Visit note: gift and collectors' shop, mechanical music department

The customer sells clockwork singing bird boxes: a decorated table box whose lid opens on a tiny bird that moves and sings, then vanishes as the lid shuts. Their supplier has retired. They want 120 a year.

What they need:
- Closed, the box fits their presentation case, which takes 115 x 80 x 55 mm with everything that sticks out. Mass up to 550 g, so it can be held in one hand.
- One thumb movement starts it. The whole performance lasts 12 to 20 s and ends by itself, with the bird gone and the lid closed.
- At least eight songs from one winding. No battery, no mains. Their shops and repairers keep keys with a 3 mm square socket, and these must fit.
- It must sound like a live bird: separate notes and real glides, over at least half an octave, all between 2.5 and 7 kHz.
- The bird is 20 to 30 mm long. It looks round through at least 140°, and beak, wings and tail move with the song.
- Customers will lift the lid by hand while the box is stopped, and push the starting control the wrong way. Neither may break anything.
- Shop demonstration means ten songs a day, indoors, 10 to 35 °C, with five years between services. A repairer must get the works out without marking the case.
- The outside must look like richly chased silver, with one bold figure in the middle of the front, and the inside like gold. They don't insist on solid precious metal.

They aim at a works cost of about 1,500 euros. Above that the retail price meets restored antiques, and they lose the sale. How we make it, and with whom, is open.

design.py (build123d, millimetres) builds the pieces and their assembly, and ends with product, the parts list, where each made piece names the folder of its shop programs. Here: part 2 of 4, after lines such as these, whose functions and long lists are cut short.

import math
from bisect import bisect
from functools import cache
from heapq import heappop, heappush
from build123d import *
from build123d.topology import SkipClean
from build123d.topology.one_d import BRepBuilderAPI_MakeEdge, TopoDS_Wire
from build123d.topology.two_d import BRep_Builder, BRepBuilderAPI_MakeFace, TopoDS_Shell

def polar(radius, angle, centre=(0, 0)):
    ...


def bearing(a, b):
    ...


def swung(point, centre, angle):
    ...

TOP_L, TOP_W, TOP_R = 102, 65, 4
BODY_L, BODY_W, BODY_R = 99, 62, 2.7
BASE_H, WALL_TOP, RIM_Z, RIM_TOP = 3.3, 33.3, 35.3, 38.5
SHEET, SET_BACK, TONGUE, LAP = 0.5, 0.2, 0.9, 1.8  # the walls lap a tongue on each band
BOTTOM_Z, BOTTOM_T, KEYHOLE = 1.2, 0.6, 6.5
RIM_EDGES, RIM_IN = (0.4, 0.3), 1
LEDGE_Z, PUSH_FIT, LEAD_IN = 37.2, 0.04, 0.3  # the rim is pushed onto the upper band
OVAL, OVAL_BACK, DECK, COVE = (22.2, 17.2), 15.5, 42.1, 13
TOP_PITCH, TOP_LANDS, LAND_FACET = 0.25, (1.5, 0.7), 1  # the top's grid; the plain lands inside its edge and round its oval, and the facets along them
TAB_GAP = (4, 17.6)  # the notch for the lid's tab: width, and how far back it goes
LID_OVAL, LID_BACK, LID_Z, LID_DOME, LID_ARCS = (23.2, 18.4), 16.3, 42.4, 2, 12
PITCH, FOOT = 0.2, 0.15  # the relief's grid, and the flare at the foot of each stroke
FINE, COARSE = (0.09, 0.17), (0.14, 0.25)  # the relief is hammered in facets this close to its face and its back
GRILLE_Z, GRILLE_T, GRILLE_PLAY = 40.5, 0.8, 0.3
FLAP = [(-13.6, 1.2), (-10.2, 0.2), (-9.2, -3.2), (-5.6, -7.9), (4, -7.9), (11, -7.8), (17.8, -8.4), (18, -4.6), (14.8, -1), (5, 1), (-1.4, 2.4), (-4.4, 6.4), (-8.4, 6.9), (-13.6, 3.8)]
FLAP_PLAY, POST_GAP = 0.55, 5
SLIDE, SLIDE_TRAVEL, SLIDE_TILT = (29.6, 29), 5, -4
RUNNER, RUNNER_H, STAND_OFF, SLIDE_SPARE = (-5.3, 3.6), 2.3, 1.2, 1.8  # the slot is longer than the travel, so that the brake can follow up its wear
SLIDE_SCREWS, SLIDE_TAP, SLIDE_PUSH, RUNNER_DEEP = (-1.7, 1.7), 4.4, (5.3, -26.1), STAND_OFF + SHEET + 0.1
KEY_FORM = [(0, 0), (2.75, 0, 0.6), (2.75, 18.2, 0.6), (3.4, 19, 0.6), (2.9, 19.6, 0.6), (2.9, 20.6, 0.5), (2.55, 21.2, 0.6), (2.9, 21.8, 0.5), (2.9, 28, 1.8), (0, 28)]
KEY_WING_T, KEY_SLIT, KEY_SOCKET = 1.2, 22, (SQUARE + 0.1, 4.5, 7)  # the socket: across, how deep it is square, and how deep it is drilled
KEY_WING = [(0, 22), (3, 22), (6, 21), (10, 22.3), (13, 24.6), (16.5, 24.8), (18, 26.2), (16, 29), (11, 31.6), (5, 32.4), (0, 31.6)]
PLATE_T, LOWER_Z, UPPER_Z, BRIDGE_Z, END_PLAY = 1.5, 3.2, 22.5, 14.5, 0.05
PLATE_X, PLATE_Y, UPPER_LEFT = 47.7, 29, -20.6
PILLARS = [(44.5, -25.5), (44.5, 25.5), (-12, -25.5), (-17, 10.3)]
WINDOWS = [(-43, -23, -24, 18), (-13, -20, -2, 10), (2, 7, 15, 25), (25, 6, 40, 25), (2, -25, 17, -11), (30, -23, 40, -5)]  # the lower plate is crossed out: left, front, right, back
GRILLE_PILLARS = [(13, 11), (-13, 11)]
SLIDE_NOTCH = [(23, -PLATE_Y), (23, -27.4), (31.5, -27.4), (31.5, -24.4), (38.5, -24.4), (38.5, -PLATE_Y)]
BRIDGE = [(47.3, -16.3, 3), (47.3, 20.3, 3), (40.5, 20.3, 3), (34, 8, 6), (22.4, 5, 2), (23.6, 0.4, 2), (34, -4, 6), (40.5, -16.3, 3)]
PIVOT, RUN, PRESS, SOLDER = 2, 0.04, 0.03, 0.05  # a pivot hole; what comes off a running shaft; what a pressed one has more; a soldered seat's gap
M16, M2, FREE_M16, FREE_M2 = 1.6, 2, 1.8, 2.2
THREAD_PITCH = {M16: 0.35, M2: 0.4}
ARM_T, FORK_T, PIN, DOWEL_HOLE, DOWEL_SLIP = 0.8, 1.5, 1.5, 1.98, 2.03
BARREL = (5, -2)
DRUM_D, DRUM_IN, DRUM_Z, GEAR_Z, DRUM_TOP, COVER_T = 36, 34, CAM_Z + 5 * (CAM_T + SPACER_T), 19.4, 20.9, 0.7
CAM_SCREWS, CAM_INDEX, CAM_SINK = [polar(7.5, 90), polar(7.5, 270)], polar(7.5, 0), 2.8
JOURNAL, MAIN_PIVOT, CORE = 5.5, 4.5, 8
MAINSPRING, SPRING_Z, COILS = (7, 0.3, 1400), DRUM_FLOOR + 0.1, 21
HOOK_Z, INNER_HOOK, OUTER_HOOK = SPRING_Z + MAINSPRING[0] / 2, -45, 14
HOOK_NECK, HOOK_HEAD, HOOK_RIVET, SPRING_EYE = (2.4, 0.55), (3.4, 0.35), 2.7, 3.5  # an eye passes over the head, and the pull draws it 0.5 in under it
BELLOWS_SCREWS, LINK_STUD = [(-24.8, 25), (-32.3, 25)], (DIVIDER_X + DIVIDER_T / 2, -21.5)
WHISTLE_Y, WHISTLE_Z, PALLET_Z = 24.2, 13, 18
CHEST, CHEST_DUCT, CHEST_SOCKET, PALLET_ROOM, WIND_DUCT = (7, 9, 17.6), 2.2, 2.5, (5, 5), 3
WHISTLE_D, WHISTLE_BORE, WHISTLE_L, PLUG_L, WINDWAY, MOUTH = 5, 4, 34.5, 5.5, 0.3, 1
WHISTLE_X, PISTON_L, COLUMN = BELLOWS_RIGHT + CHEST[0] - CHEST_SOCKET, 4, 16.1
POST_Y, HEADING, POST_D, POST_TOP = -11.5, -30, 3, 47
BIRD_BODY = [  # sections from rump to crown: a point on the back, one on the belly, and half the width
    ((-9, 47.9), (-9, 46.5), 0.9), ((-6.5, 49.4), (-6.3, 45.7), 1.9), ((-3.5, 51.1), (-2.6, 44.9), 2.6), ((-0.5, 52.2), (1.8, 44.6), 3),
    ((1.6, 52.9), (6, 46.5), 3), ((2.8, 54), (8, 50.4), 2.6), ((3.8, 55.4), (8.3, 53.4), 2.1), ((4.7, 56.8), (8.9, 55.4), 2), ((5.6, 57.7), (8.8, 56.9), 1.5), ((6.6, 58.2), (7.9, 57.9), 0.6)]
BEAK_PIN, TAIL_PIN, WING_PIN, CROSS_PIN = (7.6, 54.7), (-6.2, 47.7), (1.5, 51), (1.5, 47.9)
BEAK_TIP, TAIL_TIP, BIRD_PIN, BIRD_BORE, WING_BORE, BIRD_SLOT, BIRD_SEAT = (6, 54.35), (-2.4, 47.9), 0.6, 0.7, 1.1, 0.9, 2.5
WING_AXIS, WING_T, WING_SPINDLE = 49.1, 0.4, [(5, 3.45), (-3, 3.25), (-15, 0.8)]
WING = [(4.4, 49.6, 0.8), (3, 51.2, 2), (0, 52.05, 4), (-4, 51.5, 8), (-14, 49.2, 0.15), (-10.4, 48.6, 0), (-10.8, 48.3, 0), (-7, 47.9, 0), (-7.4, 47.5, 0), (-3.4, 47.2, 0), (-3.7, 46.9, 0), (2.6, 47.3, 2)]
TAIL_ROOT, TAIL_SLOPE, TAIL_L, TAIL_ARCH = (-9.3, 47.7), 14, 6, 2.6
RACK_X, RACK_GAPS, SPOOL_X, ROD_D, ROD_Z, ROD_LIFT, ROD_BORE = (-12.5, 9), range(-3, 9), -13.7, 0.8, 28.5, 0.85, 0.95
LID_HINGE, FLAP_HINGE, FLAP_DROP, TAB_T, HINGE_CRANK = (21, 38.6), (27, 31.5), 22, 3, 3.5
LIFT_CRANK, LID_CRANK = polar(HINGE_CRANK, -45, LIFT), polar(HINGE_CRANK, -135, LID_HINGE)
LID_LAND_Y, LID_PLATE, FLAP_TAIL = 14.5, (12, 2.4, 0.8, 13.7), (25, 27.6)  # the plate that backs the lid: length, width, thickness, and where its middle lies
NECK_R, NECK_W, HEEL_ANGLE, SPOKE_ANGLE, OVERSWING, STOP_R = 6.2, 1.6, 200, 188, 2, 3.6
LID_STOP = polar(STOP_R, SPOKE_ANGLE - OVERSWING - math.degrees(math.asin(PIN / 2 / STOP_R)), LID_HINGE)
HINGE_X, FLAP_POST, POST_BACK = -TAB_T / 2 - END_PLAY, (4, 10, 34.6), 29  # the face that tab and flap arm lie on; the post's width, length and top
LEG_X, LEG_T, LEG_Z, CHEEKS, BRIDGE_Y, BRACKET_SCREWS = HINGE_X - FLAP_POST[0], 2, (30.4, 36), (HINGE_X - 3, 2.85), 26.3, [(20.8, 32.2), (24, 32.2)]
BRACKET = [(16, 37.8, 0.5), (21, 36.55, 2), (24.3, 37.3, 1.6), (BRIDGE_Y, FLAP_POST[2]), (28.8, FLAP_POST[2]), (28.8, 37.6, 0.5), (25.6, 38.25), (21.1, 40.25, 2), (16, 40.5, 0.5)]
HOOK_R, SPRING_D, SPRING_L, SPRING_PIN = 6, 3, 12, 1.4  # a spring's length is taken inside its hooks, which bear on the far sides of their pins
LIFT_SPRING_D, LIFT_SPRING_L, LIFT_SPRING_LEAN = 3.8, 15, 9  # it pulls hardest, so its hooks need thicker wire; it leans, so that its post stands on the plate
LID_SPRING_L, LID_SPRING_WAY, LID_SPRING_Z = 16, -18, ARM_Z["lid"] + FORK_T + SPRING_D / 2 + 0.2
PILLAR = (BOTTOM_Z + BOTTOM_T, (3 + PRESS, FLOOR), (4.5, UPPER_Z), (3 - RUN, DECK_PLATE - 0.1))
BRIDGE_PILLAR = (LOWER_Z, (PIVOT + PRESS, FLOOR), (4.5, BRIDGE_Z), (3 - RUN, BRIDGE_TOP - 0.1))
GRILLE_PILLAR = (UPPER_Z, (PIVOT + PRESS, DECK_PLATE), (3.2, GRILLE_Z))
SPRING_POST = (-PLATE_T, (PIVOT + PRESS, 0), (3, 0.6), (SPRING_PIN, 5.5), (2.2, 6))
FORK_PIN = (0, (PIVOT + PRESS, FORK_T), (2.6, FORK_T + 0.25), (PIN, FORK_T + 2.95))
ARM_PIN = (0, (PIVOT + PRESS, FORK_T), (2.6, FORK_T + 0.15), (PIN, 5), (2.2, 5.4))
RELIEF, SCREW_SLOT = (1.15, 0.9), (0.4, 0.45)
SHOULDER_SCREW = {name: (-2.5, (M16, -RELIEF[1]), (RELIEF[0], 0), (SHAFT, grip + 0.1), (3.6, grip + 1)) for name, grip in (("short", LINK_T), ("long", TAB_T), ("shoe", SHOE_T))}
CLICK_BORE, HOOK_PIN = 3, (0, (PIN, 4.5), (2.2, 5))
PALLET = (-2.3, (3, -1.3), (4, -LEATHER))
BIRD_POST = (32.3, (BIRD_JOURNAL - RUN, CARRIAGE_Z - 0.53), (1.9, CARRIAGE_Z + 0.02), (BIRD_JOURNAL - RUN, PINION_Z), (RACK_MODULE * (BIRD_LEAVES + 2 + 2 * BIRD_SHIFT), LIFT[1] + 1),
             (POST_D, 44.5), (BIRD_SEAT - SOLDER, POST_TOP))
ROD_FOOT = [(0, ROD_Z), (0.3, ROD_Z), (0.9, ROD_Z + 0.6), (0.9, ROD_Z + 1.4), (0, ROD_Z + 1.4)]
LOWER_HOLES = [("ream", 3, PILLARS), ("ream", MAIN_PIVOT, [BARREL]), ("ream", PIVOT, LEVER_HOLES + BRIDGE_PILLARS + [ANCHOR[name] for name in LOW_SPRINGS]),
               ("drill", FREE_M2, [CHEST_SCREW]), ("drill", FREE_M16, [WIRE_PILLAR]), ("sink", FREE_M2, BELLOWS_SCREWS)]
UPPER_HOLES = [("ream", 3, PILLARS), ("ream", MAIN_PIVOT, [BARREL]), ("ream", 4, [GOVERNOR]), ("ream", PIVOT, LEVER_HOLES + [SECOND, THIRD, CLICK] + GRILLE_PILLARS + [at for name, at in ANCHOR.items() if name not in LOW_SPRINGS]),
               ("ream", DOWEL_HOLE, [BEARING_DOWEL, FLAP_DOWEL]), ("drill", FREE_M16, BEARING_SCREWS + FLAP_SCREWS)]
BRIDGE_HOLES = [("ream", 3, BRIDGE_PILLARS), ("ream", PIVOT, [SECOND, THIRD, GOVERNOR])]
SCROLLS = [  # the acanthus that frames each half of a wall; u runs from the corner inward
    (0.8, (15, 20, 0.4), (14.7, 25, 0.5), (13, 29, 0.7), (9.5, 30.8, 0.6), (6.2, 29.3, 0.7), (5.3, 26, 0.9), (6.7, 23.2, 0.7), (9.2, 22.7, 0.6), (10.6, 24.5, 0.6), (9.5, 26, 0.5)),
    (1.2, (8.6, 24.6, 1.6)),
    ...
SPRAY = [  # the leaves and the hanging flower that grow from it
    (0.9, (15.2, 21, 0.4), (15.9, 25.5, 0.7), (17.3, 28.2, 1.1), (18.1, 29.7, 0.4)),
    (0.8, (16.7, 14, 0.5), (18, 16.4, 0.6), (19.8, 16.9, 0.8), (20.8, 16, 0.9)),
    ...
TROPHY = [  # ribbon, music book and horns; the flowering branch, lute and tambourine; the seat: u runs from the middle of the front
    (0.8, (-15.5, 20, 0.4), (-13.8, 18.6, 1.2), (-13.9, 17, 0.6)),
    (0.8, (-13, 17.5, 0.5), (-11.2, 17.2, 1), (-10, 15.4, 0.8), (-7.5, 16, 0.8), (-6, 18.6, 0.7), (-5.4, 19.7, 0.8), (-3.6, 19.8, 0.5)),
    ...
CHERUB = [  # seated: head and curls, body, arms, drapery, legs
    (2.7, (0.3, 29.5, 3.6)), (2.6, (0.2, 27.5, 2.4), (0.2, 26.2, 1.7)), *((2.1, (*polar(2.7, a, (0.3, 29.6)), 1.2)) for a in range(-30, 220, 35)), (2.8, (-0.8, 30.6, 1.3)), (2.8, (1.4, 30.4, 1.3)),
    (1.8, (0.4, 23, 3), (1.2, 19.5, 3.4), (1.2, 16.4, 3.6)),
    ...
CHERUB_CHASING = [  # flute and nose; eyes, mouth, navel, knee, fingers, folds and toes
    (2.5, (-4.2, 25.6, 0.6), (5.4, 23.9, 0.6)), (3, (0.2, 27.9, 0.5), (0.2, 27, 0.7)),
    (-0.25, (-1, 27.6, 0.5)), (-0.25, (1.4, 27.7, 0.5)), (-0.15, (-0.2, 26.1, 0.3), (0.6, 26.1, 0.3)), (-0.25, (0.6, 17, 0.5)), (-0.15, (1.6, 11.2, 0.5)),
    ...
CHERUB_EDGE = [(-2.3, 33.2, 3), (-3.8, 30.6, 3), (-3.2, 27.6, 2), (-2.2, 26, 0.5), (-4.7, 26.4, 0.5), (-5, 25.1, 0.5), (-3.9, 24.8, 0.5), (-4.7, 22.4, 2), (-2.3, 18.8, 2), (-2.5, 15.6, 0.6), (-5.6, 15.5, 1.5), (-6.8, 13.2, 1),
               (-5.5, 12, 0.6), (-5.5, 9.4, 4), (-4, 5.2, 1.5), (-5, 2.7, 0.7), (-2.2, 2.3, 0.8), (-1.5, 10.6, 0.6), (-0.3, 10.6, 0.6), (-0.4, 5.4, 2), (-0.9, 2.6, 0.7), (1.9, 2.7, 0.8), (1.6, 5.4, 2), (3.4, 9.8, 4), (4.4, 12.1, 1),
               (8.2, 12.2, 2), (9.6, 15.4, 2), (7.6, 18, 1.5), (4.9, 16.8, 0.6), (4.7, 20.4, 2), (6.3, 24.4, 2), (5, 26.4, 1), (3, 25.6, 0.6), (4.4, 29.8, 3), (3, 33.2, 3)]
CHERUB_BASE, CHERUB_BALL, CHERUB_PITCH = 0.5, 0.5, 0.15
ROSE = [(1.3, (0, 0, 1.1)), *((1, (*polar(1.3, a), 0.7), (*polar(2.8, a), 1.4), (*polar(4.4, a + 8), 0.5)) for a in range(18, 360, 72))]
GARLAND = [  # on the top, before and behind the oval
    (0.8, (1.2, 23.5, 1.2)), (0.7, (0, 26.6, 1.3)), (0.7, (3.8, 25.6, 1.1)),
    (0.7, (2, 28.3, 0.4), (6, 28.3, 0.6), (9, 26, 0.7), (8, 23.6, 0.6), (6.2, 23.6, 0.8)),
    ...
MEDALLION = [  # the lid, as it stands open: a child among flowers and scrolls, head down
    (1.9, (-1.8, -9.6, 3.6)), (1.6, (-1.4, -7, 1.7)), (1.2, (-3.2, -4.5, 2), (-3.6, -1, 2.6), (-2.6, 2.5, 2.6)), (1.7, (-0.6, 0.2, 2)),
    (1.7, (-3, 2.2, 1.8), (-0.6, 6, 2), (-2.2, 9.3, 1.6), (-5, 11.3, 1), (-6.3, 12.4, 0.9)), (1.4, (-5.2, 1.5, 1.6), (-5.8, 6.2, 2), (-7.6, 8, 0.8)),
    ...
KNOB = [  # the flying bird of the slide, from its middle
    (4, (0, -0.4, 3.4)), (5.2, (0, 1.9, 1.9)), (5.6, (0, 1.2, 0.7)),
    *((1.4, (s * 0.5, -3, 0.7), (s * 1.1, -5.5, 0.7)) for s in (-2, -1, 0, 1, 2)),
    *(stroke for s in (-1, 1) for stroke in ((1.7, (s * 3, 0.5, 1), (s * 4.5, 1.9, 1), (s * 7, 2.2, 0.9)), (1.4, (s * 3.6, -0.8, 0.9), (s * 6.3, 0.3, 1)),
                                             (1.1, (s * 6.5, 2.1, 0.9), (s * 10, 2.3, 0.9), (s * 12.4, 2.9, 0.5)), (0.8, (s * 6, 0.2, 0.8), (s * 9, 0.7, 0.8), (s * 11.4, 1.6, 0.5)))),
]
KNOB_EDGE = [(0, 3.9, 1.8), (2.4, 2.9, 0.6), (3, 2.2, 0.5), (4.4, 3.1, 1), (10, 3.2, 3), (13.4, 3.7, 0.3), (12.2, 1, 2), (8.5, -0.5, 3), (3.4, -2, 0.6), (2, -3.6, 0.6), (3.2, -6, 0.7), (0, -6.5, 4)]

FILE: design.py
def beads(points, gap=0.15):
    """Close points on a smooth curve through the given ones."""
    if len(points) == 1:
        return list(points)
    ends, out = [points[0], *points, points[-1]], []
    for a, b, c, d in zip(ends, ends[1:], ends[2:], ends[3:]):
        count = max(round(math.dist(b[:2], c[:2]) / gap), 1)
        for t in (k / count for k in range(count)):
            out.append(tuple(q + t * (r - p + t * (2 * p - 5 * q + 4 * r - s + t * (3 * (q - r) + s - p))) / 2 for p, q, r, s in zip(a, b, c, d)))
    return [*out, points[-1]]


def laid(strokes, u=0, v=0, su=1, sv=1, high=1):
    """The strokes scaled or mirrored, then shifted."""
    return [(h * high, *((u + a * su, v + b * sv, w * min(abs(su), abs(sv)) ** 0.5) for a, b, w in points)) for h, *points in strokes]


def steps(start, end, pitch=PITCH):
    count = round((end - start) / pitch)
    return [start + (end - start) * k / count for k in range(count + 1)]


def raised(strokes, us, vs):
    """The ornament's height over each point of the grid."""
    up, down = ([[0.0] * len(vs) for _ in us] for _ in range(2))
    for height, *points in strokes:
        field, widest = up if height > 0 else down, max(p[2] for p in points)
        for u, v, w in beads(points):
            top, reach = abs(height) * (w / widest) ** 0.4, w + FOOT
            for i in range(bisect(us, u - reach), bisect(us, u + reach)):
                for j in range(bisect(vs, v - reach), bisect(vs, v + reach)):
                    field[i][j] = max(field[i][j], top * max(1 - ((us[i] - u) ** 2 + (vs[j] - v) ** 2) / reach ** 2, 0) ** 0.7)
    return [[max(a - b, 0) for a, b in zip(*rows)] for rows in zip(up, down)]


def behind(face, thickness, pitch=PITCH):
    """The back of a sheet that has this face."""
    span = range(-int(thickness / pitch), int(thickness / pitch) + 1)
    ball = [(a, b, math.sqrt(thickness ** 2 - (a * a + b * b) * pitch ** 2)) for a in span for b in span if math.hypot(a, b) * pitch < thickness]
    reach, high = span[-1], len(face[0])
    padded = [row[:1] * reach + row + row[-1:] * reach for row in face[:1] * reach + face + face[-1:] * reach]
    return [list(map(min, *([h - c for h in padded[reach + i + a][reach + b:reach + b + high]] for a, b, c in ball))) for i in range(len(face))]


def net(field, error, fixed=()):
    """Triangles of grid points that follow the field within the error: the fixed points, then the worst, are taken in until none is left."""
    wide, high, across, worst = len(field) - 1, len(field[0]) - 1, {}, []
    turn = lambda a, b, c: (b[0] - a[0]) * (c[1] - a[1]) - (b[1] - a[1]) * (c[0] - a[0])

    def lay(a, b, c):
        across.update({(a, b): c, (b, c): a, (c, a): b})

    def lift(a, b, c):
        del across[a, b], across[b, c], across[c, a]

    def rate(a, b, c):
        (za, zb, zc), area, best = (field[i][j] for i, j in (a, b, c)), turn(a, b, c), (error, None)
        di, dj = ((zb - za) * (c[1] - a[1]) - (zc - za) * (b[1] - a[1])) / area, ((zc - za) * (b[0] - a[0]) - (zb - za) * (c[0] - a[0])) / area
        sides = [(p, q) for p, q in ((a, b), (b, c), (c, a)) if p[0] != q[0]]
        for i in range(min(a, b, c)[0], max(a, b, c)[0] + 1):
            cuts = [p[1] + (q[1] - p[1]) * (i - p[0]) / (q[0] - p[0]) for p, q in sides if (i - p[0]) * (i - q[0]) <= 0]
            for j in range(math.ceil(min(cuts)), math.floor(max(cuts)) + 1):
                if (off := abs(field[i][j] - za - di * (i - a[0]) - dj * (j - a[1])) + ((i, j) in fixed and (i, j) not in (a, b, c))) > best[0]:
                    best = (off, (i, j))
        if best[1]:
            heappush(worst, (-best[0], best[1], a, b, c))

    def fan(p, a, b):
        if d := across.get((b, a)):
            square = lambda q: (q[0] - p[0]) ** 2 + (q[1] - p[1]) ** 2
            if turn(p, a, b) == 0 or square(a) * turn(p, d, b) + square(b) * turn(p, a, d) > square(d) * turn(p, a, b):
                lift(b, a, d)
                return fan(p, a, d) + fan(p, d, b)
        return [(p, a, b)] if turn(p, a, b) else []

    new = [((0, 0), (wide, 0), (wide, high)), ((0, 0), (wide, high), (0, high))]
    while True:
        for corners in new:
            lay(*corners)
            rate(*corners)
        while worst and across.get(worst[0][2:4]) != worst[0][4]:
            heappop(worst)
        if not worst:
            return [(a, b, c) for (a, b), c in across.items() if a < b and a < c]
        _, p, a, b, c = heappop(worst)
        lift(a, b, c)
        new = fan(p, a, b) + fan(p, b, c) + fan(p, c, a)


def faceted(facets):
    """The solid inside flat facets, which share their corners and sides; each runs counterclockwise, seen from outside."""
    corner = cache(lambda point: Vertex(*point).wrapped)
    side = cache(lambda a, b: BRepBuilderAPI_MakeEdge(corner(a), corner(b)).Edge() if a < b else side(b, a).Reversed())
    maker = BRep_Builder()
    maker.MakeShell(shell := TopoDS_Shell())
    for points in facets:
        maker.MakeWire(rim := TopoDS_Wire())
        for a, b in zip(points, points[1:] + points[:1]):
            maker.Add(rim, side(a, b))
        rim.Closed(True)
        maker.Add(shell, BRepBuilderAPI_MakeFace(rim, True).Face())
    shell.Closed(True)
    return Solid(Shell(shell))


def embossed(us, vs, face, back, errors, wrap=Vector, sag=lambda u: 0, fixed=()):
    """The solid between two fields of heights over the grid; wrap bends it, away from the flat by sag."""
    facets, rims = [], []
    for field, error, points, way in zip((face, back), errors, (fixed, ()), (1, -1)):
        triangles = net([[h - 2 * sag(u) for h in row] for u, row in zip(us, field)], error, points)
        spot = {p: tuple(wrap(us[p[0]], vs[p[1]], field[p[0]][p[1]])) for p in set().union(*triangles)}
        facets += [[spot[p] for p in corners[::way]] for corners in triangles]
        rims.append([[spot[p] for p in sorted(spot) if p[k] == end] for k, end in ((0, 0), (0, len(us) - 1), (1, 0), (1, len(vs) - 1))])
    return faceted(facets + [(a + b[::-1])[::way] for a, b, way in zip(*rims, (1, -1, -1, 1))])


# ---- Sketch and feature helpers
def rounded(corners):
    """A face through (x, y) or (x, y, radius of that corner)."""
    spots, marks = [Vector(c[0], c[1]) for c in corners], []
    for k, here in enumerate(spots):
        back, on, radius = (spots[k - 1] - here).normalized(), (spots[(k + 1) % len(spots)] - here).normalized(), (*corners[k], 0)[2]
        half = math.radians(back.get_angle(on)) / 2
        leg = min(radius / math.tan(half), 0.49 * (spots[k - 1] - here).length, 0.49 * (spots[(k + 1) % len(spots)] - here).length)
        marks.append((here + back * leg, here + (back + on).normalized() * leg * (1 - math.sin(half)) / math.cos(half), here + on * leg) if radius else (here,))
    arcs = [Edge.make_three_point_arc(*m) for m in marks if len(m) == 3]
    face = Face(Wire(arcs + [Edge.make_line(a[-1], b[0]) for a, b in zip(marks, marks[1:] + marks[:1])]))
    return face if face.normal_at().Z > 0 else -face


def bar(width, *points, mode=Mode.ADD):
    """Adds a strip with round ends through the points."""
    for a, b in zip(points, points[1:]):
        with Locations(((a[0] + b[0]) / 2, (a[1] + b[1]) / 2)):
            SlotCenterToCenter(math.dist(a, b), width, rotation=bearing(a, b), mode=mode)


def discs(diameter, *points, mode=Mode.ADD):
    with Locations(*points):
        Circle(diameter / 2, mode=mode)


def holes(diameter, *points):
    discs(diameter, *points, mode=Mode.SUBTRACT)


def along(point, way):
    return Plane(origin=point, z_dir=way).location


def drilled(diameter, depth, at, way, point=True):
    """Takes out a hole that starts at a point and ends in the drill's cone, or flat."""
    tip = depth + diameter * 0.3 * point
    section = Plane.XZ * rounded([(0, -3), (diameter / 2, -3), (diameter / 2, depth), (0, tip)] if not point else [(0, 0), (diameter / 2, 0), (diameter / 2, depth), (0, tip)])
    add(along(at, way) * Solid.revolve(section, 360, Axis.Z), mode=Mode.SUBTRACT)


def stepped(sizes, lead=0.15):
    """The half section (r, z) of a turned piece, with a lead-in at both ends."""
    start, *rows = sizes
    line = [(d / 2, z) for (d, end), begin in zip(rows, [start, *(z for _, z in rows)]) for z in (begin, end)]
    (r0, z0), (r1, z1) = line[0], line[-1]
    return [(0, z0), *([(r0 - lead, z0), (r0, z0 + lead), *line[1:-1], (r1, z1 - lead), (r1 - lead, z1)] if lead else line), (0, z1)]


def turned(section, mode=Mode.ADD):
    revolve(Plane.XZ * rounded(section), Axis.Z, mode=mode)


def bored(diameter, sizes):
    turned(stepped((sizes[0], (diameter, sizes[-1][1])), 0), Mode.SUBTRACT)


def ease(t):
    t = min(max(t, 0), 1)
    return t * t * (3 - 2 * t)


def outline(inset):
    return rounded([(x * (BODY_L / 2 - inset), y * (BODY_W / 2 - inset), max(BODY_R - inset, 1.6)) for x, y in ((-1, -1), (1, -1), (1, 1), (-1, 1))])


# ---- Case
SEAT, CLEAR = SET_BACK + SHEET, SET_BACK + SHEET + TONGUE  # how far inside the bands' faces the tongues begin and end
WALL_R, WALL_Y = BODY_R - SET_BACK, BODY_W / 2 - SET_BACK


def outside(corners, u, v):
    """How far a point lies outside a polygon."""
    sides = [(complex(a[0] - u, a[1] - v), complex(b[0] - u, b[1] - v)) for a, b in zip(corners, corners[1:] + corners[:1])]
    within = sum((a.imag > 0) != (b.imag > 0) and a.real + (b.real - a.real) * a.imag / (a.imag - b.imag) > 0 for a, b in sides) % 2
    return 0 if within else min(abs(a + (b - a) * min(max((a / (a - b)).real, 0), 1)) for a, b in sides)


def wall(length, strokes, errors, seat=None):
    """The grid, heights and wrap of a wall that turns half of each corner; it stays flat inside the seat."""
    flat = length / 2 - BODY_R
    turn = lambda u: math.copysign(max(abs(u) - flat, 0), u) / WALL_R
    wrap = lambda u, v, h: Vector(u - turn(u) * WALL_R + (WALL_R + h) * math.sin(turn(u)), v, (WALL_R + h) * math.cos(turn(u)) - WALL_R)
    us, vs = steps(-flat - WALL_R * math.pi / 4, flat + WALL_R * math.pi / 4), steps(BASE_H, WALL_TOP)
    face = [[h * ease(outside(seat, u, v) / 0.8 - 0.3) if h and seat else h for v, h in zip(vs, row)] for u, row in zip(us, raised(strokes, us, vs))]
    return us, vs, face, behind(face, SHEET), errors, wrap, lambda u: WALL_R * turn(u) ** 2


def both_ends(strokes, length):
    return laid(strokes, -length / 2) + laid(strokes, length / 2, su=-1)


def front_relief():
    right = [(0.8, (16.9, 14.5, 0.5), (15, 17.6, 0.6), (13.3, 20.2, 0.5))]
    return wall(BODY_L, both_ends(SCROLLS, BODY_L) + laid(SPRAY, -BODY_L / 2) + laid(right, BODY_L / 2, su=-1) + TROPHY, FINE, CHERUB_EDGE)


def back_relief():
    return wall(BODY_L, both_ends(SCROLLS + SPRAY, BODY_L) + laid(ROSE, 0, 18, 1.8, 1.8), COARSE)


def end_relief():
    return wall(BODY_W, both_ends(SCROLLS + SPRAY[:4], BODY_W) + laid(ROSE, 0, 23, 1.5, 1.5), COARSE)


def slide_slot():
    start, end = SLIDE[0] + RUNNER[0] - SLIDE_TRAVEL - SLIDE_SPARE - 0.1, SLIDE[0] + RUNNER[1] + 0.1
    return [(x, SLIDE[1] + side * (RUNNER_H + 0.2) / 2, 0.3) for x, side in ((start, -1), (end, -1), (end, 1), (start, 1))]


def trimmed(sheet, keep=None, drop=None):
    """A pressed sheet, cut to an outline and pierced."""
    with SkipClean():
        if keep:
            sheet = sheet & Solid.extrude(Pos(0, 0, -10) * keep, (0, 0, 70))
        if drop:
            sheet = sheet.solid() - Solid.extrude(Pos(0, 0, -10) * drop, (0, 0, 70))
    return sheet.solid()


def make_front_wall():
    return trimmed(embossed(*front_relief()), drop=rounded(slide_slot()))


def make_cherub():
    us, vs = steps(-7.5, 10.5, CHERUB_PITCH), steps(1.5, 33.9, CHERUB_PITCH)
    negated = lambda field: [[-h for h in row] for row in field]
    figure = [[h + CHERUB_BASE for h in row] for row in raised(CHERUB + CHERUB_CHASING, us, vs)]
    face = behind(negated(behind(negated(figure), CHERUB_BALL, CHERUB_PITCH)), CHERUB_BALL, CHERUB_PITCH)  # its hollows keep the cutter's radius
    with BuildPart() as cherub:
        add(trimmed(embossed(us, vs, face, [[0] * len(vs) for _ in us], (0.04, 1)), rounded(CHERUB_EDGE)))
        with Locations((0, BASE_H + SOLDER)):
            Box(20, 3, SET_BACK, align=(Align.CENTER, Align.MAX, Align.MIN), mode=Mode.SUBTRACT)
    return cherub.part


def make_back_wall():
    return embossed(*back_relief())


def make_end_wall():
    return embossed(*end_relief())


def oval(play=0):
    with BuildSketch() as shape:
        Ellipse(OVAL[0] - play, OVAL[1] - play)
        with Locations((0, OVAL_BACK - play)):
            Rectangle(BODY_L, 10, align=(Align.CENTER, Align.MIN), mode=Mode.SUBTRACT)
    return shape.face()


def top_opening():
    return (oval() + rounded([(-TAB_GAP[0] / 2, 10), (TAB_GAP[0] / 2, 10), (TAB_GAP[0] / 2, TAB_GAP[1], 0.5), (-TAB_GAP[0] / 2, TAB_GAP[1], 0.5)])).face()


def top_relief():
    us, vs = steps(-BODY_L / 2, BODY_L / 2, TOP_PITCH), steps(-BODY_W / 2, BODY_W / 2, TOP_PITCH)
    ring = lambda angle, out, width: (*(f * (half + out) for f, half in zip(polar(1, angle), OVAL)), width)
    wreath = [stroke for a in range(0, 360, 20) for stroke in ((0.7, ring(a + 4, 2.3, 0.5), ring(a + 8, 3.5, 0.5), ring(a + 14, 3.3, 0.6), ring(a + 15.5, 2.3, 0.7)), (0.8, ring(a, 2.8, 0.9)))]
    quarter = laid(SCROLLS[:6], -48, -3.4, 0.9, 1) + laid(SCROLLS[10:14] + SCROLLS[-4:], -46, 32.4, 0.9, -0.9) + laid(GARLAND, su=-1)
    half = quarter + laid(quarter, sv=-1) + laid(CHERUB, -35.5, -19, 1.1, 1, 0.5)  # a child at each end
    ornament = raised(wreath + half + laid(half, su=-1), us, vs)
    beyond = lambda u, v: math.hypot(u, v) * (1 - 1 / max(math.hypot(u / OVAL[0], v / OVAL[1]), 1))
    face = [[RIM_TOP + (DECK - RIM_TOP) * (1 - ease((beyond(u, v) - 0.3) / COVE)) ** 1.4 + h * ease((BODY_W / 2 - 1.6 - abs(v)) / 0.6) * ease((BODY_L / 2 - 1.6 - abs(u)) / 0.6)
             for v, h in zip(vs, row)] for u, row in zip(us, ornament)]
    return us, vs, face, behind(face, SHEET, TOP_PITCH), COARSE


def top_lands():
    """Grid points along both plain lands, so that the relief runs out into them without a sharp ridge."""
    lines = Wire.make_rect(BODY_L, BODY_W), outline(TOP_LANDS[0]).outer_wire(), Edge.make_ellipse(*(half + TOP_LANDS[1] for half in OVAL))
    spots = [line @ t for line in lines for t in steps(0, 1, LAND_FACET / line.length)]
    return {(round((p.X + BODY_L / 2) / TOP_PITCH), round((p.Y + BODY_W / 2) / TOP_PITCH)) for p in spots}


def make_top():
    return trimmed(embossed(*top_relief(), fixed=top_lands()), Face(outline(SOLDER).outer_wire(), [top_opening().outer_wire()]))


def lid_relief():
    us, vs = steps(-LID_OVAL[0] - 1, LID_OVAL[0] + 1), steps(-LID_OVAL[1] - 1, LID_BACK + 1)
    ornament = raised(laid(MEDALLION, sv=-1), us, vs)
    land = lambda u, v: ease(max(abs(u) - LID_PLATE[0] / 2 - 0.2, LID_PLATE[3] - LID_PLATE[1] / 2 - 0.1 - v) / 1.5) * ease((LID_BACK - 0.5 - v) / 2)
    back = [[(h + LID_DOME * max(1 - ((u / LID_OVAL[0]) ** 2 + (v / LID_OVAL[1]) ** 2) ** 2 * 1.1, 0)) * land(u, v) for v, h in zip(vs, row)] for u, row in zip(us, ornament)]
    face = [[-h for h in row] for row in behind([[-h for h in row] for row in back], SHEET)]
    return us, vs, face, back, (0.1, 0.07)


def lid_outline():
    with BuildSketch() as edge:
        Ellipse(*LID_OVAL)
        with Locations((0, LID_BACK)):
            Rectangle(BODY_L, 10, align=(Align.CENTER, Align.MIN), mode=Mode.SUBTRACT)
    return edge.face()


def make_lid():
    rim = [edge.trim(k / count, (k + 1) / count) for edge in lid_outline().edges() for count in [1 if edge.geom_type == GeomType.LINE else LID_ARCS] for k in range(count)]
    return trimmed(embossed(*lid_relief()), Face(Wire(rim)))


def make_base_band():
    with BuildPart() as band:
        extrude(outline(0), BASE_H)
        extrude(outline(SEAT), BASE_H + LAP)
        extrude(outline(CLEAR), BASE_H + LAP, mode=Mode.SUBTRACT)
        extrude(outline(1), BOTTOM_Z + BOTTOM_T, mode=Mode.SUBTRACT)
    return band.part


def make_bottom():
    with BuildPart() as bottom:
        with BuildSketch():
            add(outline(1 + SOLDER))
            holes(KEYHOLE, BARREL)
            holes(FREE_M2, *PILLARS)
        extrude(amount=BOTTOM_T)
    return bottom.part


def make_upper_band():
    with BuildPart() as band:
        extrude(Pos(0, 0, WALL_TOP) * outline(0), RIM_Z - WALL_TOP)
        extrude(Pos(0, 0, WALL_TOP - LAP) * outline(SEAT), LEDGE_Z - 0.1 - WALL_TOP + LAP)
        chamfer(band.edges().group_by(Axis.Z)[-1], LEAD_IN)
        extrude(outline(CLEAR), LEDGE_Z, mode=Mode.SUBTRACT)
    return band.part


def make_rim():
    with BuildPart() as rim:
        with BuildSketch(Plane.XY.offset(RIM_Z)):
            RectangleRounded(TOP_L, TOP_W, TOP_R)
        extrude(amount=RIM_TOP - RIM_Z)
        chamfer(rim.edges().group_by(Axis.Z)[0], RIM_EDGES[0])
        chamfer(rim.edges().group_by(Axis.Z)[-1], RIM_EDGES[1])
        extrude(outline(SEAT + PUSH_FIT), LEDGE_Z, mode=Mode.SUBTRACT)
        extrude(Pos(0, 0, RIM_TOP - SHEET) * outline(0), SHEET, mode=Mode.SUBTRACT)
        extrude(outline(RIM_IN), RIM_TOP, mode=Mode.SUBTRACT)
    return rim.part


BRACKET_LEG = [(POST_BACK - FLAP_POST[1], LEG_Z[0], 0.5), (BRACKET[4][0], LEG_Z[0], 0.5), (BRACKET[4][0], LEG_Z[1]), (POST_BACK - FLAP_POST[1], LEG_Z[1])]
BRACKET_CUTS = [(LEG_X - LEG_T - 2, CHEEKS[0], LEG_Z[1]), (HINGE_X, -HINGE_X, FLAP_POST[2] - 0.3)]  # beside the cheeks and between them: from x, to x, down to z
BRACKET_HOLES = [("ream", DOWEL_SLIP, 9, (CHEEKS[1], *LID_HINGE), (-1, 0, 0)), ("drill", PIN + SOLDER, 9, (CHEEKS[1], *LID_STOP), (-1, 0, 0)),
                 *(("drill", M16 + 0.1, LEG_T + 0.6, (LEG_X - LEG_T, *at), (1, 0, 0)) for at in BRACKET_SCREWS)]


def bracket_cut(left, right):
    return rounded([(left, 12), (right, 12), (right, BRIDGE_Y, 1.5), (left, BRIDGE_Y, 1.5)])


def make_hinge_bracket():
    """Two cheeks carry the lid's pin and its stop. It sits on the flap post, so that hinge, fork and flap share one frame"""
    with BuildPart() as bracket:
        with BuildSketch(Plane.YZ.offset(LEG_X - LEG_T)):
            add(rounded(BRACKET))
        extrude(amount=CHEEKS[1] - LEG_X + LEG_T)
        with BuildSketch(Plane.YZ.offset(LEG_X - LEG_T)):
            add(rounded(BRACKET_LEG))
        extrude(amount=LEG_T)
        for left, right, floor in BRACKET_CUTS:
            extrude(Pos(0, 0, floor) * bracket_cut(left, right), 10, mode=Mode.SUBTRACT)
        for _, *hole in BRACKET_HOLES:
            drilled(*hole)
    return bracket.part


TAB_HOLES = [("ream", DOWEL_HOLE, [LID_HINGE]), ("drill", PIN + SOLDER, [LID_CRANK])]


def make_lid_tab():
    """A gooseneck that clears the wreath."""
    land, high = LID_HINGE[0] + LID_Z - LID_HINGE[1], LID_HINGE[1] + LID_HINGE[0] - LID_LAND_Y
    seat, step = land - LID_PLATE[2], high + LID_LAND_Y - LID_PLATE[3] - LID_PLATE[1] / 2
    with BuildPart() as tab:
        with BuildSketch():
            SlotArc(Edge.make_three_point_arc(*(polar(NECK_R, a, LID_HINGE) for a in (85, 140, HEEL_ANGLE))), NECK_W)
            add(rounded([(land, high - 1.6), (land, step), (seat, step), (seat, high + 1.6), (land - 4.4, high + 1.6, 1.2), (land - 4.4, high - 0.5), (land - 2.6, high - 1.6)]))
            add(rounded([LID_HINGE, polar(NECK_R, SPOKE_ANGLE, LID_HINGE), polar(NECK_R, HEEL_ANGLE + 3, LID_HINGE), polar(4.4, 225, LID_HINGE), polar(1.5, 290, LID_HINGE)]))
            discs(3.2, LID_HINGE)
            discs(2.7, LID_CRANK)
            finished(TAB_HOLES)
        extrude(amount=TAB_T)
    return tab.part


def make_lid_plate():  # spreads the tab's load over the lid
    with BuildPart() as plate:
        with BuildSketch():
            RectangleRounded(*LID_PLATE[:2], 1)
        extrude(amount=LID_PLATE[2])
    return plate.part


def make_slide_knob():
    us, vs = steps(-14, 14), steps(-7.4, 5.4)
    tilt = lambda u, v, *rest: (*swung((u, v), (0, 0), SLIDE_TILT), *rest)
    face = [[h + 0.8 for h in row] for row in raised([(h, *(tilt(*p) for p in points)) for h, *points in KNOB], us, vs)]
    edge = rounded([tilt(*p) for p in KNOB_EDGE + [(-u, v, r) for u, v, r in KNOB_EDGE[-2:0:-1]]])
    with BuildPart() as knob:
        with BuildSketch():
            RectangleRounded(5.6, 3.8, 1)
        extrude(amount=-STAND_OFF)
        with BuildSketch():
            add(rounded([(RUNNER[k], side * RUNNER_H / 2, 0.5) for k, side in ((0, -1), (1, -1), (1, 1), (0, 1))]))
        extrude(amount=-RUNNER_DEEP)
        add(trimmed(embossed(us, vs, face, [[0] * len(vs) for _ in us], (0.04, 1)), edge))
        with Locations(*((u, 0) for u in SLIDE_SCREWS)):
            drilled(M16, SLIDE_TAP, (0, 0, -RUNNER_DEEP), (0, 0, 1))
    return knob.part


FINGER_LOW, FINGER_REACH = -3.2, SLIDE_PUSH[1] + WALL_Y - SHEET + 1.1
FINGER_SIDES = (SLIDE_PUSH[0] - PIN / 2 - 2.45, SLIDE_PUSH[0] - PIN / 2 - 0.05)


def make_slide_plate():  # its finger only pushes the stop arm's pin, so a slide that is forced back strains nothing
    (left, right), root = FINGER_SIDES, FINGER_LOW + 2 * ARM_T
    with BuildPart() as plate:
        with BuildSketch():
            add(rounded([(-4, root, 0.5), (right, root), (right, 2.2, 0.5), (-4, 2.2, 0.5)]))
            holes(FREE_M16, *((u, 0) for u in SLIDE_SCREWS))
        extrude(amount=-ARM_T)
        with BuildSketch(Plane.YZ.offset(left)):
            with BuildLine():
                FilletPolyline((root + 0.1, 0), (FINGER_LOW, 0), (FINGER_LOW, -FINGER_REACH), radius=2 * ARM_T)
                FilletPolyline((root + 0.1, -ARM_T), (FINGER_LOW + ARM_T, -ARM_T), (FINGER_LOW + ARM_T, -FINGER_REACH), radius=ARM_T)
                Line((root + 0.1, 0), (root + 0.1, -ARM_T))
                Line((FINGER_LOW, -FINGER_REACH), (FINGER_LOW + ARM_T, -FINGER_REACH))
            make_face()
        extrude(amount=right - left)
    return plate.part


# ---- Grille and flap
def flap_outline(play=0):
    face = rounded([(*p, 1.5) for p in FLAP])
    return Face(face.outer_wire().offset_2d(play)) if play else face


def comma(centre, angle, hand, radius):
    """A leaf that curls round the centre: pointed at one end and full at the other."""
    spot = lambda r, a: polar(r, angle + hand * a, centre)
    marks = [spot(radius * r, a) for r, a in ((0.46, 0), (0.88, 36), (1.03, 84), (0.8, 102), (0.55, 86), (0.42, 48), (0.33, 12), (0.36, -1), (0.46, 0))]
    arcs = [marks[k:k + 3] for k in range(0, 8, 2)]
    return Face(Wire([Edge.make_three_point_arc(*arc) for arc in arcs]))


def pierced(plate, margin=0.55):
    """Whorls of leaves over the plate, wherever a leaf has room."""
    whorls = [((5.2 * i + 2.6 * (j % 2), 4.5 * j - 0.6), 40 * i + 25 * j, (-1) ** (i + j)) for i in range(-4, 5) for j in range(-4, 5)]
    leaves = [comma(centre, angle + a, hand, 2.3) for centre, angle, hand in whorls for a in (0, 120, 240)]
    edge = Compound(plate.edges())
    return [leaf for leaf in leaves if plate.is_inside(leaf.center()) and edge.distance_to(leaf) > margin]


def make_grille():
    with BuildPart() as grille:
        with BuildSketch() as plate:
            add(oval(GRILLE_PLAY))
            add(flap_outline(FLAP_PLAY), mode=Mode.SUBTRACT)
            add(rounded([(side * POST_GAP / 2, y, 1) for side, y in ((-1, POST_Y - POST_GAP / 2), (1, POST_Y - POST_GAP / 2), (1, -5), (-1, -5))]), mode=Mode.SUBTRACT)
            add(rounded([(side * TAB_GAP[0] / 2, y, 0.5) for side, y in ((-1, 11.6), (1, 11.6), (1, 18), (-1, 18))]), mode=Mode.SUBTRACT)
            holes(FREE_M16, *GRILLE_PILLARS)
            add(pierced(plate.face()), mode=Mode.SUBTRACT)
        extrude(amount=GRILLE_T)
    return grille.part


def make_flap():
    with BuildPart() as flap:
        with BuildSketch():
            add(flap_outline())
            add(pierced(flap_outline()), mode=Mode.SUBTRACT)
        extrude(amount=GRILLE_T)
    return flap.part


# ---- Key
def make_key_pipe():
    with BuildPart() as pipe:
        turned(KEY_FORM)
        drilled(KEY_SOCKET[0], KEY_SOCKET[2], (0, 0, 0), (0, 0, 1))
        with BuildSketch():
            Rectangle(KEY_SOCKET[0], KEY_SOCKET[0])
        extrude(amount=KEY_SOCKET[1], mode=Mode.SUBTRACT)
        with Locations((0, 0, KEY_SLIT)):
            Box(10, KEY_WING_T + SOLDER, 10, align=(Align.CENTER, Align.CENTER, Align.MIN), mode=Mode.SUBTRACT)
    return pipe.part


def make_key_wing():
    with BuildPart() as wing:
        with BuildSketch():
            add(rounded([(x, z, 0 if x == 3 else 6) for x, z in KEY_WING[1:]] + [(-x, z, 0 if x == 3 else 6) for x, z in KEY_WING[-2:0:-1]]))
            holes(1.7, (7.5, 29))
        extrude(amount=KEY_WING_T)
    return wing.part


# ---- Bird: a painted metal body, wings and tail, dressed in feathers
BIRD_ROOM = [(-10, 46.2), (-3.8, 46.5, 0.5), (-3.4, POST_TOP - 0.1, 0.5), (4.8, POST_TOP - 0.1, 1), (6.9, 50.5, 1), (6.9, 52.6, 0.5), (10, 52), (10, 56.9), (6.9, 56.9, 0.5), (6.6, 56.2, 0.3), (4.6, 56.2, 0.5),
             (4.4, 51, 1), (3.4, 49.7, 0.5), (-3.4, 49.7, 0.5), (-5.5, 48.8, 1), (-10, 48.8)]
WING_SLOT, WING_PIN_ENDS, TENON = (WING_PIN[0] - ARM_T - 0.15, WING_PIN[0] + ARM_T + 0.15, 47.3), (-2.5, 3.5), (49.3, 50.5)  # each arm's tenon goes through its wing
WING_PIN_SEAT = (-5.5, WING_PIN_ENDS[1])  # it runs out at the bird's back, under the feathers
DOWN_T, FEATHER_T = 0.1, 0.22  # the ground of the plumage, and the feathers that lie on it
FLANK = [(4.8, 49.6, 1), (3.4, 52.3, 1), (0.3, 52.25, 0.5), (-1.4, 51.1), (-5.4, 49.4, 1), (-5.4, 46.7, 1), (3, 46.8, 2)]  # bare, under the wing
QUILLS = [((-4.5, 50.7), (-13, 49.25), 0.55), ((-4.5, 49.6), (-10.4, 48.75), 0.6), ((-2.4, 48.7), (-7, 48.2), 0.6), ((0, 47.9), (-3.4, 47.55), 0.55),
          ((0.6, 51.3), (-3.4, 50.9), 0.8), ((0.4, 50), (-3.6, 49.8), 0.9), ((3.4, 50.3), (1.6, 50.7), 0.9), ((3.6, 49.1), (1.2, 49.1), 0.9), ((2.8, 48), (1.2, 48), 0.7)]


def ball_ended(diameter, length):
    with BuildPart() as seat:
        turned(stepped((-diameter / 2, (diameter, length + diameter / 2)), 0))
        fillet(seat.edges().filter_by(GeomType.CIRCLE), diameter / 2 - 0.02)
    return seat.part

def bird_form(more=0):
    """One half of the body, lying on its parting face; the height of the bird runs along y."""
    halves = []
    for k, (back, belly, wide) in enumerate(BIRD_BODY):
        middle, up, wide = (Vector(*back) + Vector(*belly)) / 2, (Vector(*back) - Vector(*belly)) / 2, wide + more
        middle, up = middle + Vector(0, more * (k == len(BIRD_BODY) - 1)), up + up.normalized() * more
        poles = [middle + up, middle + up + Vector(0, 0, wide * 0.56), middle + up * 0.56 + Vector(0, 0, wide * 1.06), middle - up * 0.56 + Vector(0, 0, wide * 1.06), middle - up + Vector(0, 0, wide * 0.56), middle - up]
        halves.append(Wire([Edge.make_bspline(poles, [0, 0, 0, 0, 1, 2, 3, 3, 3, 3], 3), Edge.make_line(middle - up, middle + up)]))
    return Solid.make_loft(halves)


@cache
def make_right_body():
    with BuildPart() as half:
        add(bird_form())
        extrude(rounded(BIRD_ROOM), BIRD_SLOT / 2, both=True, mode=Mode.SUBTRACT)
        extrude(rounded([(WING_SLOT[0], WING_SLOT[2], 0.55), (WING_SLOT[1], WING_SLOT[2], 0.55), (WING_SLOT[1], 56), (WING_SLOT[0], 56)]), 4, both=True, mode=Mode.SUBTRACT)
        for diameter, start, way, length in ((BIRD_SEAT, (0, 42, 0), (0, 1, 0), POST_TOP - 42), (1, (WING_PIN_SEAT[0], WING_PIN[1], 0), (1, 0, 0), WING_PIN_SEAT[1] - WING_PIN_SEAT[0])):
            add(along(start, way) * Rot(0, 0, 200) * ball_ended(diameter, length), mode=Mode.SUBTRACT)
        for pin in (BEAK_PIN, TAIL_PIN):
            drilled(BIRD_PIN + SOLDER, 4, (*pin, 0), (0, 0, 1), False)
    return half.part


def spindle(more=0):
    """The form on which the wings lie."""
    (x0, r0), middle, (x1, r1) = [(x, r + more) for x, r in WING_SPINDLE]
    side = Wire([Edge.make_three_point_arc((x0, -r0), (middle[0], -middle[1]), (x1, -r1)), *Wire.make_polygon([(x1, -r1), (x1, 0), (x0, 0), (x0, -r0)], close=False).edges()])
    return Pos(0, WING_AXIS) * Rot(90, 0, 0) * Solid.revolve(Face(side), 360, Axis.X)


def mortise(side):
    near, far = (WING_PIN[0] - side * x for x in (END_PLAY - SOLDER, END_PLAY + ARM_T + SOLDER))
    return [(near, TENON[0] - SOLDER), (far, TENON[0] - SOLDER), (far, TENON[1] + SOLDER), (near, TENON[1] + SOLDER)]


def sided(shape, side):
    """Right as it is, left mirrored."""
    return shape if side > 0 else mirror(shape, Plane.XY, mode=Mode.PRIVATE)


def wing(side):
    with BuildPart() as piece:
        add(sided(spindle(WING_T), side))
        add(sided(spindle(), side), mode=Mode.SUBTRACT)
        extrude(rounded(WING), 5 * side, mode=Mode.INTERSECT)
        extrude(rounded(mortise(side)), 5 * side, mode=Mode.SUBTRACT)
    return piece.part


def make_right_wing():
    return wing(1)


def make_left_wing():
    return wing(-1)


def feathers(form, rows):
    """Adds a layer over a form, on which single feathers (root, tip, width) stand out."""
    with BuildSketch() as single:
        for root, tip, wide in rows:
            bar(wide, root, tip)
    with BuildPart() as proud:
        add(form(FEATHER_T))
        extrude(single.sketch, 6, both=True, mode=Mode.INTERSECT)
    return form(DOWN_T) + proud.part - form(0)


def left_hand(right):
    with BuildPart() as left:
        add(sided(right, -1))
    return left.part


@cache
def make_right_plumage():
    spot = lambda k, t, run: tuple((Vector(*BIRD_BODY[k][0]) * (1 - t) + Vector(*BIRD_BODY[k][1]) * t) * (1 - run) + (Vector(*BIRD_BODY[k - 1][0]) * (1 - t) + Vector(*BIRD_BODY[k - 1][1]) * t) * run)[:2]
    rows = [(spot(k, t, 0.3), spot(k, t, 0.65), 0.8) for k, across in ((2, (0.88,)), (3, (0.86,)), (4, (0.88,)), (5, (0.2, 0.62, 0.84)), (6, (0.18, 0.4, 0.62, 0.84)), (7, (0.2, 0.48)), (8, (0.25, 0.58))) for t in across]
    with BuildPart() as coat:
        add(feathers(bird_form, rows))
        extrude(rounded(FLANK), 5, both=True, mode=Mode.SUBTRACT)
        extrude(rounded(BIRD_ROOM), BIRD_SLOT / 2 + 0.05, both=True, mode=Mode.SUBTRACT)
        drilled(POST_D + 0.1, 1, (0, 45, 0), (0, 1, 0), False)
    return coat.part


def make_left_plumage():
    return left_hand(make_right_plumage())


@cache
def make_right_wing_feathers():
    with BuildPart() as coat:
        add(feathers(lambda more: spindle(WING_T + more), QUILLS))
        extrude(rounded(WING), 5, mode=Mode.INTERSECT)
    return coat.part


def make_left_wing_feathers():
    return left_hand(make_right_wing_feathers())


def make_left_body():
    return left_hand(make_right_body())


def make_wing_arm():
    hub, toe, centre = (0, WING_PIN[1]), (2.1, CROSS_PIN[1] + ROD_D / 2 + 0.42), (0, WING_AXIS)
    with BuildPart() as arm:
        with BuildSketch():
            add(rounded([(0.2, hub[1] + 0.6), (0.6, hub[1] - 0.9), (1.9, 49.3), (4, 49), (4, 50.8)]))
            bar(0.8, toe, (2.5, 49.8))
            discs(2.1, hub)
            discs(2 * WING_SPINDLE[0][1] + 0.05, centre, mode=Mode.INTERSECT)
            add(rounded([(2.5, TENON[0]), (5, TENON[0]), (5, TENON[1]), (2.5, TENON[1])]))
            discs(2 * (WING_SPINDLE[0][1] + WING_T), centre, mode=Mode.INTERSECT)
            holes(WING_BORE, hub)
        extrude(amount=ARM_T)
    return arm.part


def make_lifter():  # rides on the push rod: its hooks let beak and tail drop, its cross pin lifts the wings
    jaw = 0.42
    with BuildPart() as lifter:
        with BuildSketch():
            add(rounded([(-1.8, POST_TOP), (4.6, POST_TOP, 0.6), (5.8, 50, 1), (5.4, 53), (5.4, BEAK_TIP[1] + jaw), (6.4, BEAK_TIP[1] + jaw), (6.4, 55.3), (4.7, 55.3, 0.3),
                         (4.7, 50.3, 1), (3.7, 48.8, 0.5), (-2.9, 48.8), (-2.9, TAIL_TIP[1] + jaw), (-1.8, TAIL_TIP[1] + jaw)]))
            with Locations((0, POST_TOP)):
                Rectangle(ROD_D + SOLDER, 2, mode=Mode.SUBTRACT)
            holes(ROD_D + SOLDER, CROSS_PIN)
        extrude(amount=ARM_T)
    return lifter.part


def make_upper_beak():
    with BuildPart() as beak:
        extrude(rounded([(7.1, 55.75, 0.2), (8.7, 55.6), (11.4, 54.1, 0.1), (10.5, 55.8, 3), (8.9, 56.8), (7.1, 56.8, 0.3)]), ARM_T)
    return beak.part


def make_lower_beak():
    with BuildPart() as beak:
        with BuildSketch():
            add(rounded([(7.8, 54.1), (9.8, 54.1), (11.1, 54, 0.05), (8.6, 55.4), (7.8, 55.3)]))
            bar(0.5, BEAK_TIP, BEAK_PIN)
            discs(0.8, BEAK_TIP)
            discs(1.6, BEAK_PIN)
            holes(BIRD_BORE, BEAK_PIN)
        extrude(amount=ARM_T)
    return beak.part


def make_tail_lever():
    end = polar(TAIL_L - 1.5, 180 + TAIL_SLOPE, TAIL_ROOT)
    with BuildPart() as lever:
        with BuildSketch():
            add(rounded([(TAIL_PIN[0], TAIL_PIN[1] + 0.5), TAIL_ROOT, end, (end[0] + 0.2, end[1] - 0.5, 0.2), (TAIL_ROOT[0], TAIL_ROOT[1] - 1.1, 3), (TAIL_PIN[0], TAIL_PIN[1] - 0.5)]))
            bar(0.55, TAIL_TIP, TAIL_PIN)
            discs(0.8, TAIL_TIP)
            discs(1.7, TAIL_PIN)
            holes(BIRD_BORE, TAIL_PIN)
        extrude(amount=ARM_T)
    return lever.part


def tail_outline():
    half = [(0, 1.1, 0.2), (-TAIL_L + 1.2, 2, 0.5), (-TAIL_L + 0.7, 1.2), (-TAIL_L + 1.1, 0.8), (-TAIL_L, 0.4, 0.3)]
    return half + [(x, -y, *r) for x, y, *r in half[::-1]]


def arch(more=0):
    """The form on which the tail lies."""
    return Solid.make_cylinder(TAIL_ARCH + more, TAIL_L + 4, Plane((2, 0, -TAIL_ARCH), (0, 0, -1), (-1, 0, 0)))


def make_tail():
    with BuildPart() as tail:
        add(arch(WING_T))
        add(arch(), mode=Mode.SUBTRACT)
        extrude(Pos(0, 0, -TAIL_ARCH) * rounded(tail_outline()), 2 * TAIL_ARCH, mode=Mode.INTERSECT)
    return tail.part


def make_tail_feathers():
    with BuildPart() as coat:
        add(feathers(lambda more: arch(WING_T + more), [((-0.9, 0.65 * k), (0.6 - TAIL_L + 0.9 * abs(k), 1.35 * k), 0.5) for k in (-1, 0, 1)]))
        extrude(Pos(0, 0, -TAIL_ARCH) * rounded(tail_outline()), 2 * TAIL_ARCH, mode=Mode.INTERSECT)
    return coat.part


# ---- Bought parts
def shank(diameter, length):
    lead = THREAD_PITCH[diameter] * 0.6
    return [(0, -length), (diameter / 2 - lead, -length), (diameter / 2, lead - length), (diameter / 2, 0)]


def slotted(top, width, depth):
    with Locations((0, 0, top)):
        Box(10, width, 2 * depth, mode=Mode.SUBTRACT)


def make_screw(diameter, length):
    head, high, slot = {M16: (2.5, 0.9, 0.4), M2: (3, 1.1, 0.5)}[diameter]
    with BuildPart() as screw:
        turned(shank(diameter, length) + [(head / 2, 0), (head / 2, high, 0.3), (0, high)])
        slotted(high, slot, high / 2)
    return screw.part


def make_sunk_screw(length):
    with BuildPart() as screw:
        turned(shank(M16, length)[:-1] + [(M16 / 2, (M16 - CAM_SINK) / 2), (CAM_SINK / 2, 0), (0, 0)])
        slotted(0, 0.4, 0.35)
    return screw.part


def make_pan_screw():
    with BuildPart() as screw:
        turned(shank(M2, 4) + [(2, 0), (2, 1.6, 0.8), (0, 1.6)])
        with Locations(Pos(0, 0, 1.6), Pos(0, 0, 1.6) * Rot(0, 0, 90)):
            Box(2.2, 0.5, 1.8, mode=Mode.SUBTRACT)
    return screw.part


def make_cap_screw():
    with BuildPart() as screw:
        turned(shank(M16, 4) + [(1.5, 0), (1.5, 1.6, 0.15), (0, 1.6)])
        with BuildSketch(Plane.XY.offset(1.6)):
            RegularPolygon(0.75, 6, major_radius=False)
        extrude(amount=-0.9, mode=Mode.SUBTRACT)
    return screw.part


def make_set_screw(length):
    with BuildPart() as screw:
        turned(shank(M16, length) + [(0, 0)])
        with BuildSketch():
            RegularPolygon(0.35, 6, major_radius=False)
        extrude(amount=-0.8, mode=Mode.SUBTRACT)
    return screw.part


def make_wood_screw():
    with BuildPart() as screw:
        turned([(0, -8), (0.1, -8), (1, -5.6), (1, -1), (2, 0), (0, 0)])
        slotted(0, 0.5, 0.5)
    return screw.part


def make_dowel(diameter, length):
    with BuildPart() as dowel:
        turned(stepped((0, (diameter, length)), diameter / 10))
    return dowel.part


def make_clip(groove):
    outside, gap, thick = {1.5: (4, 1.28, 0.4), 1.9: (4.5, 1.61, 0.5)}[groove]
    with BuildPart() as clip:
        with BuildSketch():
            Circle(outside / 2)
            holes(groove, (0, 0))
            add(rounded([(0, -gap / 2), (1.1, -gap / 2), (2.4, -gap * 0.73), (2.4, gap * 0.73), (1.1, gap / 2), (0, gap / 2)]), mode=Mode.SUBTRACT)
        extrude(amount=thick)
    return clip.part


def make_mainspring():
    """Half wound; it runs outward clockwise, with an eye at each end, and its second coils lie clear of the hooks' heads."""
    high, thick, _ = MAINSPRING
    first, last, quarters, inner, outer = CORE / 2 + 0.02, DRUM_IN / 2 - thick - 0.02, 4 * COILS, 1.25, 1.05
    radius = lambda turn: first + inner * min(turn, 1) + (last - first - inner - outer) * min(max(turn - 1, 0) / (COILS - 2), 1) + outer * max(turn - COILS + 1, 0)
    sides = [[polar(radius(k / 4) + more, -90 * k) for k in range(quarters + 1)] for more in (0, thick)]
    with BuildPart() as spring:
        edges = [Edge.make_three_point_arc(*side[k:k + 3]) for side in sides for k in range(0, quarters, 2)]
        extrude(Face(Wire(edges + [Edge.make_line(sides[0][k], sides[1][k]) for k in (0, -1)])), high, dir=(0, 0, 1))
        for start, deep, angle, side in ((first - 1.2, 1.8, INNER_HOOK, -1), (last - 0.5, 1, OUTER_HOOK, 1)):
            with Locations(Rot(0, 0, angle) * along((start, side * (SPRING_EYE - HOOK_NECK[0] - RUN) / 2, high / 2), (1, 0, 0))):
                Cylinder(SPRING_EYE / 2, deep, align=(Align.CENTER, Align.CENTER, Align.MIN), mode=Mode.SUBTRACT)
    return spring.part


# ---- Coil springs: outside, wire, fitted length, free length, active coils
COILS_OF = {"light": (SPRING_D, 0.3, SPRING_L, 8.7, 12), "stiff": (SPRING_D, 0.45, SPRING_L, 9.6, 11), "lid": (SPRING_D, 0.35, LID_SPRING_L, 12, 20), "flap": (2.2, 0.2, SPRING_L, 7.8, 20),
            "lift": (LIFT_SPRING_D, 0.55, LIFT_SPRING_L, 12.5, 12), "pallet": (3.8, 0.25, PALLET_ROOM[1] + PALLET[1][1], 5.5, 4), "rod": (1.5, 0.15, BIRD_POST[0] - ROD_FOOT[-1][1], 2.9, 6)}


def coil(kind):
    outside, wire, length, *_ = COILS_OF[kind]
    with BuildPart() as spring:
        with BuildSketch():
            Circle(outside / 2)
            Circle(outside / 2 - wire, mode=Mode.SUBTRACT)
        extrude(amount=length)
    return spring.part


def make_light_spring():
    return coil("light")


def make_stiff_spring():
    return coil("stiff")


def make_lift_spring():
    return coil("lift")


def make_lid_spring():
    return coil("lid")


def make_flap_spring():
    return coil("flap")


def make_pallet_spring():
    return coil("pallet")


def make_rod_spring():
    return coil("rod")


# ---- Frame
def finished(table):
    for _, diameter, points in table:
        holes(diameter, *points)


def plate_outline(left):
    return rounded([(left, -PLATE_Y, 1.4), *((*p, 0.8) for p in SLIDE_NOTCH), (PLATE_X, -PLATE_Y, 1.4), (PLATE_X, PLATE_Y, 1.4), (left, PLATE_Y, 1.4)])


def make_lower_plate():
    with BuildPart() as plate:
        with BuildSketch():
            add(plate_outline(-PLATE_X))
            finished(LOWER_HOLES)
            for left, front, right, back in WINDOWS:
                add(rounded([(left, front, 3), (right, front, 3), (right, back, 3), (left, back, 3)]), mode=Mode.SUBTRACT)
        extrude(amount=PLATE_T)
        with Locations(*BELLOWS_SCREWS):
            Cone(2, FREE_M2 / 2, 2 - FREE_M2 / 2, align=(Align.CENTER, Align.CENTER, Align.MIN), mode=Mode.SUBTRACT)
    return plate.part


def make_top_plate():
    with BuildPart() as plate:
        with BuildSketch():
            add(plate_outline(UPPER_LEFT))
            finished(UPPER_HOLES)
            holes(WHISTLE_D + 1, (WHISTLE_X + PLUG_L + MOUTH / 2, WHISTLE_Y))  # lets the song out
        extrude(amount=PLATE_T)
    return plate.part


def make_train_bridge():
    with BuildPart() as bridge:
        with BuildSketch():
            add(rounded(BRIDGE))
            finished(BRIDGE_HOLES)
        extrude(amount=PLATE_T)
    return bridge.part


TAP_DEEP = 5  # a tapped end takes a screw 4 long


def post(sizes, foot=0, head=0):
    """A turned post, with a thread in its foot or head."""
    with BuildPart() as piece:
        turned(stepped(sizes))
        for thread, z, way in ((foot, sizes[0], 1), (head, sizes[-1][1], -1)):
            if thread:
                drilled(thread, TAP_DEEP, (0, 0, z), (0, 0, way))
    return piece.part


def make_pillar():
    return post(PILLAR, M2, M2)


def make_bridge_pillar():
    return post(BRIDGE_PILLAR, head=M2)


def make_grille_pillar():
    return post(GRILLE_PILLAR, head=M16)


def make_spring_post():
    return post(SPRING_POST)


def make_hook_pin():
    return post(HOOK_PIN)


def make_arm_pin():
    return post(ARM_PIN)


def make_fork_pin():
    return post(FORK_PIN)


def shoulder_screw(kind):
    sizes = SHOULDER_SCREW[kind]
    with BuildPart() as screw:
        turned(stepped(sizes))
        slotted(sizes[-1][1], *SCREW_SLOT)
    return screw.part


def make_short_shoulder_screw():
    return shoulder_screw("short")


def make_long_shoulder_screw():
    return shoulder_screw("long")


def make_shoe_shoulder_screw():
    return shoulder_screw("shoe")
